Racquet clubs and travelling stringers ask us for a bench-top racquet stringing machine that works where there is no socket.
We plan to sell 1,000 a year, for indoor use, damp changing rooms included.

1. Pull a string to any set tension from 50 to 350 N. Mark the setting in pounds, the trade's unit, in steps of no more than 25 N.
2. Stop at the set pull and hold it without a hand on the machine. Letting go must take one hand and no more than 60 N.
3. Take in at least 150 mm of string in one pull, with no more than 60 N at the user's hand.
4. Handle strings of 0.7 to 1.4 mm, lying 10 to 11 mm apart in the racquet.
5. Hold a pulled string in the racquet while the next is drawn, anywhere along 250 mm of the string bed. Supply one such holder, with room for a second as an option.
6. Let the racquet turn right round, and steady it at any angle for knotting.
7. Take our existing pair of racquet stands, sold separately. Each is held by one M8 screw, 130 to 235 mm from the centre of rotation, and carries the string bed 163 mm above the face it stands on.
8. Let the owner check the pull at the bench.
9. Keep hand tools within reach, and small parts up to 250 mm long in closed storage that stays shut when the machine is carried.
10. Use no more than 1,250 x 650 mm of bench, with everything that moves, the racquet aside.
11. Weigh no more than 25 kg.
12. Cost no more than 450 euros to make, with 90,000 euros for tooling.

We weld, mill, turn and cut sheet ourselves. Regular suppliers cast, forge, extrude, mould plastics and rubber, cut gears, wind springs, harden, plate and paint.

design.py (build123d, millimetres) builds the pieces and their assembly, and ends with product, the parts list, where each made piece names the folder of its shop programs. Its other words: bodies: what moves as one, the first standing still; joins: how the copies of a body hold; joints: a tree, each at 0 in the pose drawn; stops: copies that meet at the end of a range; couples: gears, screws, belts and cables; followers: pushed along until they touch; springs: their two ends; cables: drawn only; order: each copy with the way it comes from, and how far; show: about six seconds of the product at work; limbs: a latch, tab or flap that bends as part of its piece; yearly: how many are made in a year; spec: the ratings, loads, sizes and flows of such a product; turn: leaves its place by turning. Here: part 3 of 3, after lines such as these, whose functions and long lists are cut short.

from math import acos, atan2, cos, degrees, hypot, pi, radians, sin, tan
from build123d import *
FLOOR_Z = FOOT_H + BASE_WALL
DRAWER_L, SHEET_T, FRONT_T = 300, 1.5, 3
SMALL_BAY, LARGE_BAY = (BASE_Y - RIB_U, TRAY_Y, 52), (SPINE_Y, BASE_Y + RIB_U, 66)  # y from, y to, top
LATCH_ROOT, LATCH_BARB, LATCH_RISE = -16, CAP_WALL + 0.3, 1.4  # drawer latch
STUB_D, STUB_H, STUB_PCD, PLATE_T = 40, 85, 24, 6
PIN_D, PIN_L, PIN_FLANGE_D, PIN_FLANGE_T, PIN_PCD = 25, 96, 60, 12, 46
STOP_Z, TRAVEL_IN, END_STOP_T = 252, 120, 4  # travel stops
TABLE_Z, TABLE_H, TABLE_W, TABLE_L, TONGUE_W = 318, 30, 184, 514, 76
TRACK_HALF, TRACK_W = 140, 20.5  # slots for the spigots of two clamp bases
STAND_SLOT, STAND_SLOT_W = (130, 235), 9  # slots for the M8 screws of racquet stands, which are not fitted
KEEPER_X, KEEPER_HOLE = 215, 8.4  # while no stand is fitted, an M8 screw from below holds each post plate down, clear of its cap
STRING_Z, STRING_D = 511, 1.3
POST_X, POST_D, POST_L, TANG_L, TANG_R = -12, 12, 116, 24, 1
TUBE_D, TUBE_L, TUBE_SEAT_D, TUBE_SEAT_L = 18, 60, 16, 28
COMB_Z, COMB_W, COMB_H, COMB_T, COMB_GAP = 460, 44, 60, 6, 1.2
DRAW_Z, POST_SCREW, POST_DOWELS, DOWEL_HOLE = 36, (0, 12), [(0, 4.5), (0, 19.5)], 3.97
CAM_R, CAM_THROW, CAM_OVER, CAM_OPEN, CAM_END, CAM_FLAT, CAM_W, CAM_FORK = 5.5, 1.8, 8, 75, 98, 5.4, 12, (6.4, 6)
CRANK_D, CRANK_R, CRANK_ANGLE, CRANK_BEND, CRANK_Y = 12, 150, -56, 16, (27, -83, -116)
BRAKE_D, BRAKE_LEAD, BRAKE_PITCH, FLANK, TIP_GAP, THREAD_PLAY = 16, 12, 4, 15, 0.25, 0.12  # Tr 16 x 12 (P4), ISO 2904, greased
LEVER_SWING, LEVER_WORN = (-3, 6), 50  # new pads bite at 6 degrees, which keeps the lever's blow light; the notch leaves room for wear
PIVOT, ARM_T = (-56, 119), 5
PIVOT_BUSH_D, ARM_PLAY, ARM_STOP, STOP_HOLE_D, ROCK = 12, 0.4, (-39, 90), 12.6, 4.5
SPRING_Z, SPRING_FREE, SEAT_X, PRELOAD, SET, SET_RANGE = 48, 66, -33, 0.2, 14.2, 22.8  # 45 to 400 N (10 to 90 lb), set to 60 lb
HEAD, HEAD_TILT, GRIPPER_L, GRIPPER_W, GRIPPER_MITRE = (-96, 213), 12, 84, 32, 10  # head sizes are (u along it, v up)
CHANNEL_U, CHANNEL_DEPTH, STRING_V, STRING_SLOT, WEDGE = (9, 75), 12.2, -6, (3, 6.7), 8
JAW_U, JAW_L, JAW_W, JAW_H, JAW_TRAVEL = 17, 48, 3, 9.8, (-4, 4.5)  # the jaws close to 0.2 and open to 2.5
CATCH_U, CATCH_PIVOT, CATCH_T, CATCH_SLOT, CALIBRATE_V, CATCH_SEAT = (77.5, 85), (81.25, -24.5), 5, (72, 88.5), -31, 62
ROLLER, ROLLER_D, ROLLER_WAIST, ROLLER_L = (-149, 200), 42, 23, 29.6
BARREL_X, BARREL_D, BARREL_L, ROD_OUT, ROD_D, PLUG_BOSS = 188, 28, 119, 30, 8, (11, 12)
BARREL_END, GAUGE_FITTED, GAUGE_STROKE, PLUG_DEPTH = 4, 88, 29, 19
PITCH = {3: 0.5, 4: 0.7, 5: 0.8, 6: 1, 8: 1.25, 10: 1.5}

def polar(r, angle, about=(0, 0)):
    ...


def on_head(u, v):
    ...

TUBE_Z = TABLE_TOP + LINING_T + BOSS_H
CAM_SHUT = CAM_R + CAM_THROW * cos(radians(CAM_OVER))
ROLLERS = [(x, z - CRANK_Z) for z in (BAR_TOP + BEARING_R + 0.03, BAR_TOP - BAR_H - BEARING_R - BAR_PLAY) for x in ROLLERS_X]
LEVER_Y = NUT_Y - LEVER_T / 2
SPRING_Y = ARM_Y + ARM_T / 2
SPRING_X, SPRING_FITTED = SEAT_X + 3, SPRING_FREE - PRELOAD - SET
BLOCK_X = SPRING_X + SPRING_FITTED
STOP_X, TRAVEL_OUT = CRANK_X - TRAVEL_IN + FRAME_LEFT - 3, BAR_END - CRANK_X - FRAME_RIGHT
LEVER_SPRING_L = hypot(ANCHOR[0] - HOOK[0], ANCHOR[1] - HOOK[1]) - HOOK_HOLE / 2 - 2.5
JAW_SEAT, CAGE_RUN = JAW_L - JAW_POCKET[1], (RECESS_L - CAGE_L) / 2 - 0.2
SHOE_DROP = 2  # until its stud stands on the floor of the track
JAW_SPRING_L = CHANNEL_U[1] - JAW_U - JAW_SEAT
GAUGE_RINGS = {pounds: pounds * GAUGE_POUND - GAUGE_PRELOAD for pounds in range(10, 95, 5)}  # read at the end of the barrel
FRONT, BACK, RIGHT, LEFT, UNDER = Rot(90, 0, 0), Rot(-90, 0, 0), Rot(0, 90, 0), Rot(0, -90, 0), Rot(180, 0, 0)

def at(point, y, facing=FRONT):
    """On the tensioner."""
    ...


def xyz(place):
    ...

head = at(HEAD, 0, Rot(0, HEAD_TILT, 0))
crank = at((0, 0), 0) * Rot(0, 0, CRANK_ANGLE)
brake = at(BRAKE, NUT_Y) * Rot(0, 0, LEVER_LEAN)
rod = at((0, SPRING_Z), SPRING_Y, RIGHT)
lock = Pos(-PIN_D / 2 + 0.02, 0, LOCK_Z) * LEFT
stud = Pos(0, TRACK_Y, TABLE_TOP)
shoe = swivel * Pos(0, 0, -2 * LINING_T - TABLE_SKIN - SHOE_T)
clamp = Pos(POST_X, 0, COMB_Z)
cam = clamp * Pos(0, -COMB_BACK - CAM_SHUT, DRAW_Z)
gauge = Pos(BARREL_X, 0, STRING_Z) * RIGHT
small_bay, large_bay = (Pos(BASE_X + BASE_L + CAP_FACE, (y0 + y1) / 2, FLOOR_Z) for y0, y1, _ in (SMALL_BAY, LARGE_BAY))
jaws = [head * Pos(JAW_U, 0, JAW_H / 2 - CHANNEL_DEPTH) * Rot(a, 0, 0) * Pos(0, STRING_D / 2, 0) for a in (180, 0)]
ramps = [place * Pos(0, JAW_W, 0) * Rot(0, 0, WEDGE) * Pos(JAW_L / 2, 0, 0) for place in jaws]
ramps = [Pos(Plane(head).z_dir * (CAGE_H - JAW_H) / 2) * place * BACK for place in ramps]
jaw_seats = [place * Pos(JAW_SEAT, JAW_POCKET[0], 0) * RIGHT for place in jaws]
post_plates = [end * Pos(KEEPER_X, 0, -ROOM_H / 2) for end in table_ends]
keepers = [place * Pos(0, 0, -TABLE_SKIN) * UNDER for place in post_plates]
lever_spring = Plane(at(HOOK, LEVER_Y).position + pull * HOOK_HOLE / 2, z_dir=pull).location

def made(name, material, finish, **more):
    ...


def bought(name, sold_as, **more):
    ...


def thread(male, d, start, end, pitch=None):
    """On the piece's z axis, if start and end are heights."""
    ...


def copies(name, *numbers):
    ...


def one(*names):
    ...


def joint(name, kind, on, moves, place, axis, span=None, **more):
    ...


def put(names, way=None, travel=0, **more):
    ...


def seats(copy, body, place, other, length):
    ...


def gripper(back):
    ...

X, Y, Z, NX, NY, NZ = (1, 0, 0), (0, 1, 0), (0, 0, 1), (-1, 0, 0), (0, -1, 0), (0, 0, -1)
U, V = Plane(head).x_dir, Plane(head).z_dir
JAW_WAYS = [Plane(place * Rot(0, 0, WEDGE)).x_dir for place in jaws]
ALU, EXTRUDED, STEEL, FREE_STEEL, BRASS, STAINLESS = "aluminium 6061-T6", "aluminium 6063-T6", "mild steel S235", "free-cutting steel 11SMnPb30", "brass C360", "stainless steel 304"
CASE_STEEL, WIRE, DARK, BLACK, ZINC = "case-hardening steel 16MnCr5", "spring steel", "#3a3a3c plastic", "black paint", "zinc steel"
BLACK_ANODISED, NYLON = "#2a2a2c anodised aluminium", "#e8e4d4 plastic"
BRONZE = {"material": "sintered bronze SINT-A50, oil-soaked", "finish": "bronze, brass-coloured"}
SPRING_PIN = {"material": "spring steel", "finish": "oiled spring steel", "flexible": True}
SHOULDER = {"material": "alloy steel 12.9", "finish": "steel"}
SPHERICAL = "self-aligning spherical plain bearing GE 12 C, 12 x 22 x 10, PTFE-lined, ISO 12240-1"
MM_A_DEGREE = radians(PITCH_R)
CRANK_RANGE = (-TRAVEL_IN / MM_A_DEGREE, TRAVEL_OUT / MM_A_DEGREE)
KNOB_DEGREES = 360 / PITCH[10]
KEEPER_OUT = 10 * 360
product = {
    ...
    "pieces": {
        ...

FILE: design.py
        **made("Catch spring", WIRE, "steel"),
        **made("Roller", "acetal (POM)", DARK),
        **made("Barrel", ALU, "#55565a anodised aluminium", threads=[thread(False, 24, BARREL_L - PLUG_DEPTH - 3, BARREL_L, 1.5)]),
        **made("Barrel plug", ALU, BLACK_ANODISED, threads=[thread(True, 24, -PLUG_DEPTH, -2.65, 1.5)]),
        **made("Gauge rod", FREE_STEEL, "blackened steel"),
        **made("Gauge spring", WIRE, "steel"),
        **bought("Foot", "rubber foot with stud 25 x 10, M6 x 18, 28 kg", material="rubber", finish="black rubber", grams=14, threads=[thread(True, 6, 0, 18)]),
        **bought("Friction ring", "ORING 9.5x1.5", material="rubber NBR, 80 Shore A", finish="black rubber"),
        **bought("Thrust bearing", "thrust ball bearing 51100, 10 x 24 x 9", material="bearing steel", finish="steel", grams=20),
        **bought("Column bush", "flanged sintered bush 25 x 32 x 20, flange 39 x 3.5", **BRONZE),
        **bought("Crank bush", "flanged sintered bush 12 x 18 x 8, flange 24 x 3", **BRONZE),
        **bought("Back bearing outer ring", SPHERICAL, material="steel, lined with bronze and PTFE", finish="steel"),
        **bought("Back bearing inner ring", SPHERICAL, material="bearing steel", finish="steel"),

        **bought("Pivot bush", "wrapped composite bush 10 x 12 x 10", material="steel, lined with bronze and PTFE", finish="steel"),
        **bought("Gauge washer", "large or penny washer M6, 20 x 1.5, zinc steel", material="mild steel", finish=ZINC),
        **bought("Post washer", "large or penny washer ISO7093 M6, 18 x 1.6, zinc steel", material="mild steel", finish=ZINC),
        **bought("Handle screw", "shoulder screw 8 x 30, M6, ISO 7379, 12.9", **SHOULDER, threads=[thread(True, 6, 0, -11)]),
        **bought("Roller axle", "shoulder screw 10 x 30, M8, ISO 7379, 12.9", **SHOULDER, threads=[thread(True, 8, -2.8, -13)]),
        **bought("Needle cage", "flat needle roller cage FF 2010, 32 x 10, 7 needles 2 x 6.8", material="bearing steel needles in a polyamide cage", finish="steel", grams=1.6),
        **bought("Wave washer", "wave washer 12 x 20 x 0.3, 3 waves, 1.1 high, 85 N at 0.8", material=WIRE, finish="bright steel", grams=0.5, flexible=True),
        **bought("Anchor screw", "spring anchor M5 x 30, with a 2.5 eye", material=ZINC, finish=ZINC, threads=[thread(True, 5, -26, -6)]),
        **bought("Post dowel", "hardened dowel pin 4 m6 x 12, steel, ISO 8734", material="hardened steel", finish="steel"),
        **{name: {"bought": f"slotted spring pin ISO 8752 3 x {length}, heavy duty, 6.32 kN", **SPRING_PIN} for name, length in (("Cam pin", 12), ("Thumb pin", 12), ("Rod pin", 16), ("Catch pin", 20))},
        **bought("Pinion pin", "slotted spring pin ISO 8752 4 x 20, heavy duty, 11.24 kN", **SPRING_PIN),
        **{name: {"bought": size, "finish": "steel" if "BEARING" in size else ZINC} for size, names in {
            "ISO4762 M4x20": ["Calibration screw"], "ISO4762 M6x16": ["Turntable screw", "Brake lock bolt"], "ISO4762 M8x25": ["Stub screw"],
            "ISO7380 M3x6": ["Scale screw"], "ISO7380 M3x8": ["Lid screw"], "ISO7380 M4x12": ["Post screw"], "ISO7380 M4x30": ["Latch screw"], "ISO7380 M5x10": ["Arm screw"], "ISO7380 M5x16": ["Head screw"], "ISO7380 M4x16": ["Rack screw"],
            "ISO7380 M6x10": ["Disc screw"], "ISO7380 M6x12": ["Outrigger screw"], "ISO7380 M6x20": ["Travel stop"], "ISO7380 M6x16": ["Bracket screw", "Retaining screw"], "ISO7380 M6x45": ["Post bolt"],
            "ISO7380 M8x12": ["Keeper screw"], "ISO7380 M8x30": ["Lower roller bolt"], "ISO7380 M8x50": ["Upper roller bolt"],
            "ISO4026 M4x6": ["Heel screw"], "ISO4026 M4x12": ["Gap screw"], "ISO4026 M8x10": ["Sleeve screw"],
            "TAPPING 2.9x6.5": ["Drawer screw"], "TAPPING 4.2x16": ["Cap screw", "Cover screw"], "ROD M8x70": ["Clamp stud"], "ISO2338 3x12": ["Guide pin"],
            "ISO4035 M4": ["Calibration nut"], "ISO4035 M5": ["Anchor nut"], "ISO4032 M6": ["Foot nut", "Post nut", "Gauge nut"], "ISO4032 M8": ["Roller nut", "Axle nut", "Clamp stud nut"],
            "ISO7089 M20": ["Spring seat"],
            "BEARING 608": ["Bearing inner ring", "Bearing outer ring"]}.items() for name in names},
    },
    "bodies": {
        "frame": ["Base-1"],
        "small drawer": one("Small drawer", "Small drawer front") + copies("Drawer screw", 1, 2),
        "large drawer": one("Large drawer", "Large drawer front") + copies("Drawer screw", 3, 4),
        "wing knob": one("Lock stud", "Wing knob"),
        "table": one("Turntable", "Turntable pin", "Nut plate") + copies("Turntable screw", 1, 2, 3, 4) + copies("Tongue cap", 1, 2) + copies("Wing cap", 1, 2, 3, 4),
        **{f"post plate {k}": copies("Post plate", k) for k in (1, 2)},
        **{f"keeper {k}": copies("Keeper screw", k) for k in (1, 2)},
        "lock lever": one("Lock lever", "Lever insert"),
        "clamp base": one("Clamp base", "Clamp tube", "Thrust bearing", "Clamp lining"),
        "shoe": one("Shoe", "Clamp stud", "Clamp stud nut") + ["Clamp lining-2"],
        "clamp": one("Clamp post", "Post screw", "Friction ring", "Fixed jaw", "Draw bolt", "Gap knob", "Jaw opener")  # the knob draws the bolt in, and rocks the jaw on its heel screws, for strings of 0.6 to 1.6
                 + [f"{n}-{k}" for n in ("Post dowel", "Guide pin", "Heel screw") for k in (1, 2)],
        "moving jaw": one("Moving jaw"),
        "cam lever": one("Cam lever", "Cam pin"),
        "carriage": one("Frame plate", "Back plate", "Crank bush", "Back bearing outer ring", "Cover", "Brake stud", "Brake lock bolt", "Rear pad", "Lever spring", "Anchor screw", "Anchor nut", "Rod bracket", "Scale", "Main spring", "Wave washer")
                    + one("Brake shoe", "Brake shoe post", "Front pad")  # the shoe floats between nut and disc, and springs a little under the nut
                    + one("Barrel", "Barrel plug", "Gauge spring")  # the calibrator only hangs in the string, which the carriage pulls
                    + [f"{n}-{k}" for n in ("Upper roller bolt", "Lower roller bolt", "Spacer", "Cover screw", "Arm post", "Post bolt", "Post washer", "Post nut", "Bracket screw", "Scale screw") for k in (1, 2)]
                    + copies("Guide washer", *range(1, 9)) + copies("Bearing inner ring", 1, 2, 3, 4) + copies("Roller nut", 1, 2, 3, 4),
        **{f"bearing {k}": copies("Bearing outer ring", k) for k in (1, 2, 3, 4)},
        "crank": one("Crank", "Hub bar", "Brake disc", "Pinion", "Pinion pin", "Back bearing inner ring", "Handle screw") + copies("Drive bush", 1, 2) + copies("Disc screw", 1, 2),  # the disc also floats along the shaft
        "handle": one("Handle"),
        "brake": one("Brake nut", "Brake lever"),
        "tension rod": one("Tension rod", "Tension knob") + copies("Rod pin", 1, 2),
        "block nut": one("Block nut"),
        "arm": one("Tension arm", "Head plate", "Pivot bush", "Spring seat", "Gripper body", "Gap screw", "Latch block", "Catch pin", "Catch spring", "Calibration screw", "Calibration nut", "Roller axle", "Axle nut")
               + [f"{n}-{k}" for n in ("Arm screw", "Head screw", "Jaw race", "Gripper lid", "Jaw spring", "Latch screw") for k in (1, 2)] + copies("Lid screw", 1, 2, 3, 4),
        "catch": one("Catch"),
        "roller": one("Roller"),
        **{f"gripper jaw {k}": [f"Gripper jaw-{k}", f"Thumb pin-{k}"] for k in (1, 2)},
        **{f"cage {k}": copies("Needle cage", k) for k in (1, 2)},
        "gauge rod": one("Gauge rod", "Gauge washer", "Gauge nut"),
    },
    "joins": [  # both welds are 4 mm fillets; set screws, studs, roller bolts, the travel stop and screws that move go in with thread lock
        ["Tray pad-1", "Base-1", "glue"], ["Bar-1", "Sleeve-1", "weld"], ["Hub bar-1", "Crank-1", "weld"],
        ["Wing knob-1", "Lock stud-1", "overmould"], ["Lock lever-1", "Lever insert-1", "overmould"],
        ["Front pad-1", "Brake shoe-1", "glue"], ["Rear pad-1", "Frame plate-1", "glue"], ["Clamp lining-1", "Clamp base-1", "glue"], ["Clamp lining-2", "Shoe-1", "glue"],
        *[[race, "Gripper body-1", "glue"] for race in copies("Jaw race", 1, 2)],
        *[[f"Thumb pin-{k}", f"Gripper jaw-{k}", "press"] for k in (1, 2)], ["Brake nut-1", "Brake lever-1", "press"], ["Brake shoe post-1", "Frame plate-1", "press"],
        *[[dowel, piece, "press"] for dowel in copies("Post dowel", 1, 2) for piece in one("Fixed jaw", "Clamp post")],
        *[[bush, "Sleeve-1", "press"] for bush in copies("Column bush", 1, 2)],
        *[[cap, "Turntable-1", "press"] for cap in copies("Tongue cap", 1, 2) + copies("Wing cap", 1, 2, 3, 4)],
        *[[pin, "Fixed jaw-1", "press"] for pin in copies("Guide pin", 1, 2)],
        ["Clamp tube-1", "Clamp base-1", "press"], ["Cam pin-1", "Cam lever-1", "press"], ["Catch pin-1", "Latch block-1", "press"],
        ["Crank bush-1", "Frame plate-1", "press"], ["Back bearing outer ring-1", "Back plate-1", "press"], ["Pivot bush-1", "Tension arm-1", "press"], ["Pivot bush-1", "Head plate-1", "press"],
        ["Pinion pin-1", "Pinion-1", "press"], ["Pinion pin-1", "Crank-1", "press"],
        ["Rod pin-1", "Tension rod-1", "press"], ["Rod pin-2", "Tension rod-1", "press"], ["Rod pin-2", "Tension knob-1", "press"],
    ],
    "joints": [  # the brake stud and the gap, heel and calibration screws are set with a key, and are drawn fixed
        *[joint(f"{size} drawer", "slide", "frame", f"{size} drawer", bay, X, (0, 240), comes_out=True, after={f"{size} latch": 5}) for size, bay in (("small", small_bay), ("large", large_bay))],
        joint("table lock", "screw", "frame", "wing knob", lock, NX, (0, 13 * 360), pitch=PITCH[8], comes_out=True),
        joint("table", "hinge", "frame", "table", Pos(0, 0, TABLE_Z), Z, after={"table lock": 180}, lifts_off=True, holds_by=one("Lock stud", "Turntable pin")),
        *[joint(f"post plate {k}", "slide", "table", f"post plate {k}", place, Plane(place).x_dir, [x - KEEPER_X for x in STAND_SLOT], lifts_off=True,
                after={f"keeper {k}": KEEPER_OUT}, holds_by=[f"Keeper screw-{k}", "Turntable-1"]) for k, place in enumerate(post_plates, 1)],
        *[joint(f"keeper {k}", "screw", f"post plate {k}", f"keeper {k}", place, NZ, (0, KEEPER_OUT), pitch=PITCH[8], comes_out=True) for k, place in enumerate(keepers, 1)],
        joint("clamp track", "turn-slide", "table", "clamp base", stud, X, about=list(Z), range={"slide": [-TRACK_HALF, TRACK_HALF], "turn": [-180, 180]},
              after={"clamp lock": 90}, holds_by=one("Clamp lining", "Turntable")),
        joint("shoe", "slide", "clamp base", "shoe", shoe, NZ, (0, SHOE_DROP), after={"clamp lock": 720}, holds_by=one("Lever insert", "Thrust bearing")),
        joint("clamp lock", "screw", "shoe", "lock lever", stud, Z, (0, 19 * 360), pitch=PITCH[8], comes_out=True),
        joint("clamp post", "turn-slide", "clamp base", "clamp", clamp, Z, range={"slide": [TUBE_Z + TUBE_L - COMB_Z, 25], "turn": [-180, 180]},
              comes_out=True, holds_by=one("Friction ring", "Clamp tube")),
        joint("cam lever", "hinge", "clamp", "cam lever", cam, NX, (0, CAM_END), holds_by=one("Cam lever", "Moving jaw")),  # its toe ends the swing, still under the strings
        joint("clamp jaw", "slide", "clamp", "moving jaw", cam, NY, (-0.02, CAM_SHUT - CAM_FLAT)),
        joint("travel", "slide", "frame", "carriage", at((0, 0), 0), X, (-TRAVEL_IN, TRAVEL_OUT)),
        *[joint(f"bearing {k}", "hinge", "carriage", f"bearing {k}", at(p, 0), Y) for k, p in enumerate(ROLLERS, 1)],
        joint("crank", "hinge", "carriage", "crank", crank, Y, CRANK_RANGE, holds_by=one("Wave washer", "Pinion")),  # against the string, the brake holds it
        joint("handle", "hinge", "crank", "handle", crank * Pos(CRANK_R, 0, -CRANK_Y[2]), Y),
        joint("tension knob", "hinge", "carriage", "tension rod", rod, X, (-SET * KNOB_DEGREES, (SET_RANGE - SET) * KNOB_DEGREES)),
        joint("setting", "slide", "carriage", "block nut", rod * Pos(0, 0, BLOCK_X), NX, (-SET, SET_RANGE - SET)),
        joint("arm", "hinge", "carriage", "arm", at(PIVOT, SPRING_Y), NY, (0, ROCK)),
        joint("catch", "hinge", "arm", "catch", at(on_head(*CATCH_PIVOT), LEVER_Y), Y, (0, 18)),
        joint("brake", "screw", "carriage", "brake", brake, Y, LEVER_SWING, pitch=BRAKE_LEAD),
        joint("roller", "hinge", "arm", "roller", at(ROLLER, 0), Y),
        *[joint(f"gripper jaw {k}", "slide", "arm", f"gripper jaw {k}", place, way, JAW_TRAVEL, holds_by="load") for k, place, way in zip((1, 2), jaws, JAW_WAYS)],
        *[joint(f"cage {k}", "slide", "arm", f"cage {k}", place, way, (-CAGE_RUN, CAGE_RUN), holds_by="load") for k, place, way in zip((1, 2), ramps, JAW_WAYS)],  # it goes half as far as its jaw
        joint("gauge", "slide", "carriage", "gauge rod", gauge, NX, (0, GAUGE_STROKE), holds_by="load"),
    ],
    "limbs": [{"name": f"{size} latch", "of": f"{size.title()} drawer front-1", "box": [[LATCH_ROOT, top - FLOOR_Z - 4.5, -8], [15, top - FLOOR_Z + 2, 11]],
               "at": xyz(bay * Pos(FRONT_T / 2, LATCH_ROOT, top - FLOOR_Z - 2)), "axis": NX, "range": [0, 5]} for size, bay, top in (("small", small_bay, SMALL_BAY[2]), ("large", large_bay, LARGE_BAY[2]))],
    "stops": [
        {"joint": "travel", "at": -TRAVEL_IN, "between": one("Frame plate", "Travel stop")},
        {"joint": "travel", "at": TRAVEL_OUT, "between": one("Frame plate", "End stop")},
        {"joint": "arm", "at": 0, "between": ["Tension arm-1", "Arm post-2"]},  # the other side of the same hole ends the rock
        {"joint": "brake", "at": LEVER_SWING[0], "between": one("Brake lever", "Cover")},
        {"joint": "brake", "at": LEVER_SWING[1], "between": one("Brake nut", "Brake shoe")},
        {"joint": "catch", "at": 0, "between": one("Catch", "Calibration screw")},
    ],
    "couples": [
        {"follows": "travel", "drive": "crank", "ratio": MM_A_DEGREE, "between": one("Rack", "Pinion")},
        {"follows": "setting", "drive": "tension knob", "ratio": 1 / KNOB_DEGREES, "between": one("Block nut", "Tension rod")},
        *[{"follows": f"bearing {k}", "drive": "travel", "friction": True, "between": [f"Bearing outer ring-{k}", "Bar-1"]} for k in (1, 2)],  # under load the carriage rocks onto bearings 1 and 4
    ],
    "followers": [
        {"joint": "clamp jaw", "between": one("Moving jaw", "Cam lever"), "toward": 1},
        {"joint": "brake", "between": one("Brake lever", "Catch"), "toward": 1},  # once tripped, it is pushed back by hand, and lifts the catch as it passes
    ],
    "springs": [
        seats("Main spring-1", "arm", rod * Pos(0, 0, SPRING_X), "block nut", SPRING_FITTED),
        seats("Lever spring-1", "brake", lever_spring, "carriage", LEVER_SPRING_L),
        seats("Catch spring-1", "arm", head * Pos(CATCH_SEAT, LEVER_Y, CALIBRATE_V) * RIGHT, "catch", CATCH_U[0] - CATCH_SEAT),
        *[seats(f"Jaw spring-{k}", f"gripper jaw {k}", place, "arm", JAW_SPRING_L) for k, place in enumerate(jaw_seats, 1)],
        seats("Jaw opener-1", "clamp", clamp * Pos(0, COMB_GAP / 2 + 3, DRAW_Z) * FRONT, "moving jaw", 6 + COMB_GAP),
        seats("Gauge spring-1", "carriage", gauge * Pos(0, 0, BARREL_END), "gauge rod", GAUGE_FITTED),
    ],
    "cables": [  # the test string, tied through both eyes of the calibrator
        {"d": STRING_D, "finish": NYLON, "through": [
            ["clamp", [POST_X - 70, 0, STRING_Z - 22], [3, 0, 2]], *[["clamp", [POST_X + x, 0, STRING_Z], X] for x in (-COMB_W / 2, COMB_W / 2)],
            *[["gauge rod", xyz(gauge * Pos(0, y, 4 - ROD_OUT + dx)), way] for dx, y, way in ((-22, 0, X), (-4, -6.5, X), (0, -4, Y), (0, 4, Y), (-4, 6.5, NX), (-22, 1, NX))]]},
        {"d": STRING_D, "finish": NYLON, "through": [
            *[["carriage", xyz(gauge * Pos(0, y, BARREL_L + PLUG_BOSS[1] - 2 + dx)), way] for dx, y, way in ((24, 1, NX), (4, 8, NX), (0, 5.5, NY), (0, -5.5, NY), (4, -8, X), (24, 0, X))],
            *[["arm", xyz(at(polar(ROLLER_WAIST / 2 + 1, 90 - a, ROLLER), 0.8 - a / 225)), [cos(radians(a)), 0, -sin(radians(a))]] for a in range(0, 361, 45)],
            *[["arm", xyz(head * Pos(u, 0, STRING_V)), U] for u in (0, GRIPPER_L + 8)]]},
    ],
    "order": [
        put("Base-1"),
        put("Foot nut-1", NX, 50), put("Foot nut-2", X, 50), put(copies("Foot", 1, 2), NZ, 25),
        put("Backing plate-1", NX, 130), put("Stub-1", Z, 20), put(copies("Stub screw", 1, 2, 3), NZ, 100),
        *[move for k in (1, 2) for move in (
            {"group": f"outrigger {k}", "steps": [put(f"Outrigger-{k}"), put(f"Outrigger leg-{k}", NZ, 20), put(f"Outrigger screw-{3 * k}", Z, 20), put(f"Foot-{k + 2}", NZ, 25)]},
            put(f"@outrigger {k}", Z, 20), put(copies("Outrigger screw", 3 * k - 2, 3 * k - 1), Z, 20))],
        put("Tray pad-1", Z, 30), put("End cap-1", NX, 20), put("Drawer cap-1", X, 20), put(copies("Cap screw", 1, 2), NX, 45), put(copies("Cap screw", 3, 4), X, 45),
        *[move for size, screws in (("Small", (1, 2)), ("Large", (3, 4))) for move in (
            {"group": f"{size} drawer", "steps": [put(f"{size} drawer-1"), put(f"{size} drawer front-1", X, 20), put(copies("Drawer screw", *screws), X, 20)]},
            put(f"@{size} drawer", X, DRAWER_L + 10))],

        {"group": "column", "steps": [
            put("Sleeve-1"), put("Bar-1", X, 20), put("Column bush-1", Z, 30), put("Column bush-2", NZ, 155),
            put("Rack-1", Y, 20), put(copies("Rack screw", 1, 2, 3, 4, 5), Y, 30),
            put("Travel stop-1", Y, 30)]},
        put("@column", Z, STUB_H + 10), put(copies("Sleeve screw", 1, 2), Y, 20),
        *[{"group": f"jaw {k}", "steps": [put(f"Gripper jaw-{k}"), put(f"Thumb pin-{k}", V, 15), put(f"Jaw spring-{k}", U, 20)]} for k in (1, 2)],
        {"group": "head", "steps": [
            put("Tension arm-1"), put("Pivot bush-1", Y, 15), put("Head plate-1", Y, 15), put(copies("Arm screw", 1, 2), NY, 20),
            put("Gripper body-1", NY, 20), put(copies("Head screw", 1, 2), Y, 25), put("Gap screw-1", -U, 25),
            put(copies("Jaw race", 1, 2), V, 15), put(copies("Needle cage", 1, 2), V, 15), put("@jaw 1", V, 15), put("@jaw 2", V, 15),
            put(copies("Gripper lid", 1, 2), V, 10), put(copies("Lid screw", 1, 2, 3, 4), V, 15),
            put("Roller-1", NY, 20), put("Roller axle-1", NY, 50), put("Axle nut-1", Y, 15)]},
        {"group": "latch", "steps": [
            put("Latch block-1"), put("Catch spring-1", U, 40), put("Catch-1", -V, 30), put("Catch pin-1", NY, 25), put("Calibration nut-1", U, 10), put("Calibration screw-1", U, 25)]},
        {"group": "setting", "steps": [
            put("Tension rod-1"), put("Block nut-1", NX, 40), put("Rod pin-1", Y, 25), put("Rod bracket-1", X, 40), put("Tension knob-1", X, 25), put("Rod pin-2", Y, 25)]},
        {"group": "crank", "steps": [
            put("Crank-1"), put("Hub bar-1", Y, 65), put("Brake disc-1", Y, 60), put(copies("Drive bush", 1, 2), Y, 10), put(copies("Disc screw", 1, 2), Y, 15), put("Handle-1", NY, 25), put("Handle screw-1", NY, 55)]},
        {"group": "brake", "steps": [put("Brake lever-1"), put("Brake nut-1", NY, 10), put("Brake stud-1", Y, 16, lead=BRAKE_LEAD, at=xyz(brake))]},
        {"group": "brake shoe", "steps": [put("Brake shoe-1"), put("Front pad-1", Y, 10)]},
        {"group": "back plate", "steps": [put("Back plate-1"), put(one("Back bearing outer ring", "Back bearing inner ring"), NY, 15)]},

        {"group": "tensioner", "steps": [
            put("Frame plate-1"), put("Crank bush-1", Y, 15), put("Rear pad-1", NY, 10), put("Scale-1", Y, 10), put(copies("Scale screw", 1, 2), Y, 40),
            put(copies("Upper roller bolt", 1, 2) + copies("Lower roller bolt", 1, 2) + copies("Post bolt", 1, 2), NY, 60), put("Brake shoe post-1", NY, 10),
            put(copies("Guide washer", 1, 2, 3, 4), Y, 55),
            *[put([f"Bearing inner ring-{k}", f"Bearing outer ring-{k}"], Y, 50) for k in (1, 2, 3, 4)],
            put(copies("Guide washer", 5, 6, 7, 8), Y, 45), put(copies("Spacer", 1, 2), Y, 40), put(copies("Roller nut", 3, 4), Y, 20),
            put(copies("Arm post", 1, 2), Y, 45), put("@head", Y, 80), put(copies("Post washer", 1, 2), Y, 20), put(copies("Post nut", 1, 2), Y, 20),
            put("Spring seat-1", X, 25), put("Main spring-1", X, 25), put("@setting", X, 70), put(copies("Bracket screw", 1, 2), NY, 25),
            put("@crank", NY, 60), put("Wave washer-1", Y, 45), put("Pinion-1", Y, 45), put("Pinion pin-1", NZ, 35), put("@back plate", Y, 25), put(copies("Roller nut", 1, 2), Y, 20),
            put("@brake shoe", NY, 10), put("@brake", NY, 30), put("Brake lock bolt-1", Y, 45),
            put("Anchor nut-1", NY, 10), put("Anchor screw-1", NY, 35), put("Lever spring-1", NY, 20),
            put("@latch", NY, 30), put(copies("Latch screw", 1, 2), NY, 40), put("Cover-1", NY, 45), put(copies("Cover screw", 1, 2), Y, 25)]},
        put("@tensioner", X, 400), put("End stop-1", X, 10), put("Retaining screw-1", X, 25),
        {"group": "shoe", "steps": [put("Shoe-1"), put("Clamp lining-2", Z, 10)]},
        {"group": "table", "steps": [
            put("Turntable-1"), put("Nut plate-1", X, 320), put("Turntable pin-1", NZ, 20), put(copies("Turntable screw", 1, 2, 3, 4), NZ, 30),
            put("Clamp stud nut-1", X, 240), put("@shoe", X, 240), put("Clamp stud-1", Z, 40), put("Post plate-1", X, 170), put("Post plate-2", NX, 170), put(copies("Keeper screw", 1, 2), NZ, 20),
            put(["Tongue cap-1", "Wing cap-1", "Wing cap-2"], X, 20), put(["Tongue cap-2", "Wing cap-3", "Wing cap-4"], NX, 20)]},
        put("@table", Z, PIN_L + 10),
        {"group": "wing knob", "steps": [put("Lock stud-1"), put("Wing knob-1", NX, 60)]}, put("@wing knob", NX, 25),
        {"group": "clamp base", "steps": [put("Clamp base-1"), put("Clamp tube-1", Z, 35), put("Clamp lining-1", NZ, 10), put("Thrust bearing-1", Z, 25)]}, put("@clamp base", Z, 60),
        {"group": "lock lever", "steps": [put("Lever insert-1"), put("Lock lever-1", Z, 35)]}, put("@lock lever", Z, 35),
        {"group": "clamp", "steps": [
            put("Fixed jaw-1"), put(copies("Guide pin", 1, 2), NY, 20), put(copies("Heel screw", 1, 2), Y, 15), put("Clamp post-1", NY, 15), put("Post screw-1", Y, 20), put(copies("Post dowel", 1, 2), Y, 20), put("Friction ring-1", NZ, 20),
            put("Jaw opener-1", NY, 15), put("Moving jaw-1", NY, 20), put("Draw bolt-1", NY, 40), put("Gap knob-1", Y, 20), put("Cam lever-1", NY, 20), put("Cam pin-1", X, 20)]},
        put("@clamp", Z, 100),
        {"group": "gauge rod", "steps": [put("Gauge rod-1"), put("Gauge washer-1", X, 15), put("Gauge nut-1", X, 15)]},
        {"group": "calibrator", "steps": [put("Barrel-1"), put("Gauge spring-1", X, 125), put("@gauge rod", X, 160), put("Barrel plug-1", X, 25)]},
        put("@calibrator", Z, 40),
    ],
    "spec": {
        "size": [1090, 420, 525], "grams": 23400,
        "work": [{"drive": "crank", "by": "hand", "out": "travel", "travel": TRAVEL_IN + TRAVEL_OUT, "newtons": 396}],
        "loads": [{"on": "Gripper body-1", "newtons": 396, "way": NX, "at": xyz(head * Pos(0, 0, STRING_V))},
                  {"on": "Fixed jaw-1", "newtons": 396, "way": X, "at": [POST_X, 0, STRING_Z]}],
    },
    "show": [
        {"move": {"crank": GAUGE_RINGS[60] / MM_A_DEGREE, "gauge": GAUGE_RINGS[60]}, "seconds": 1.6},
        {"move": {"arm": ROCK}, "seconds": 0.6},
        {"move": {"cam lever": CAM_OPEN}, "seconds": 0.7},
        {"move": {"arm": 0, "gauge": 0, **gripper(JAW_TRAVEL[1])}, "seconds": 0.6},
        {"move": {"crank": -330}, "seconds": 1.6},
        {"move": {"crank": 0, "cam lever": 0, **gripper(0)}, "seconds": 1.4},
    ],
}
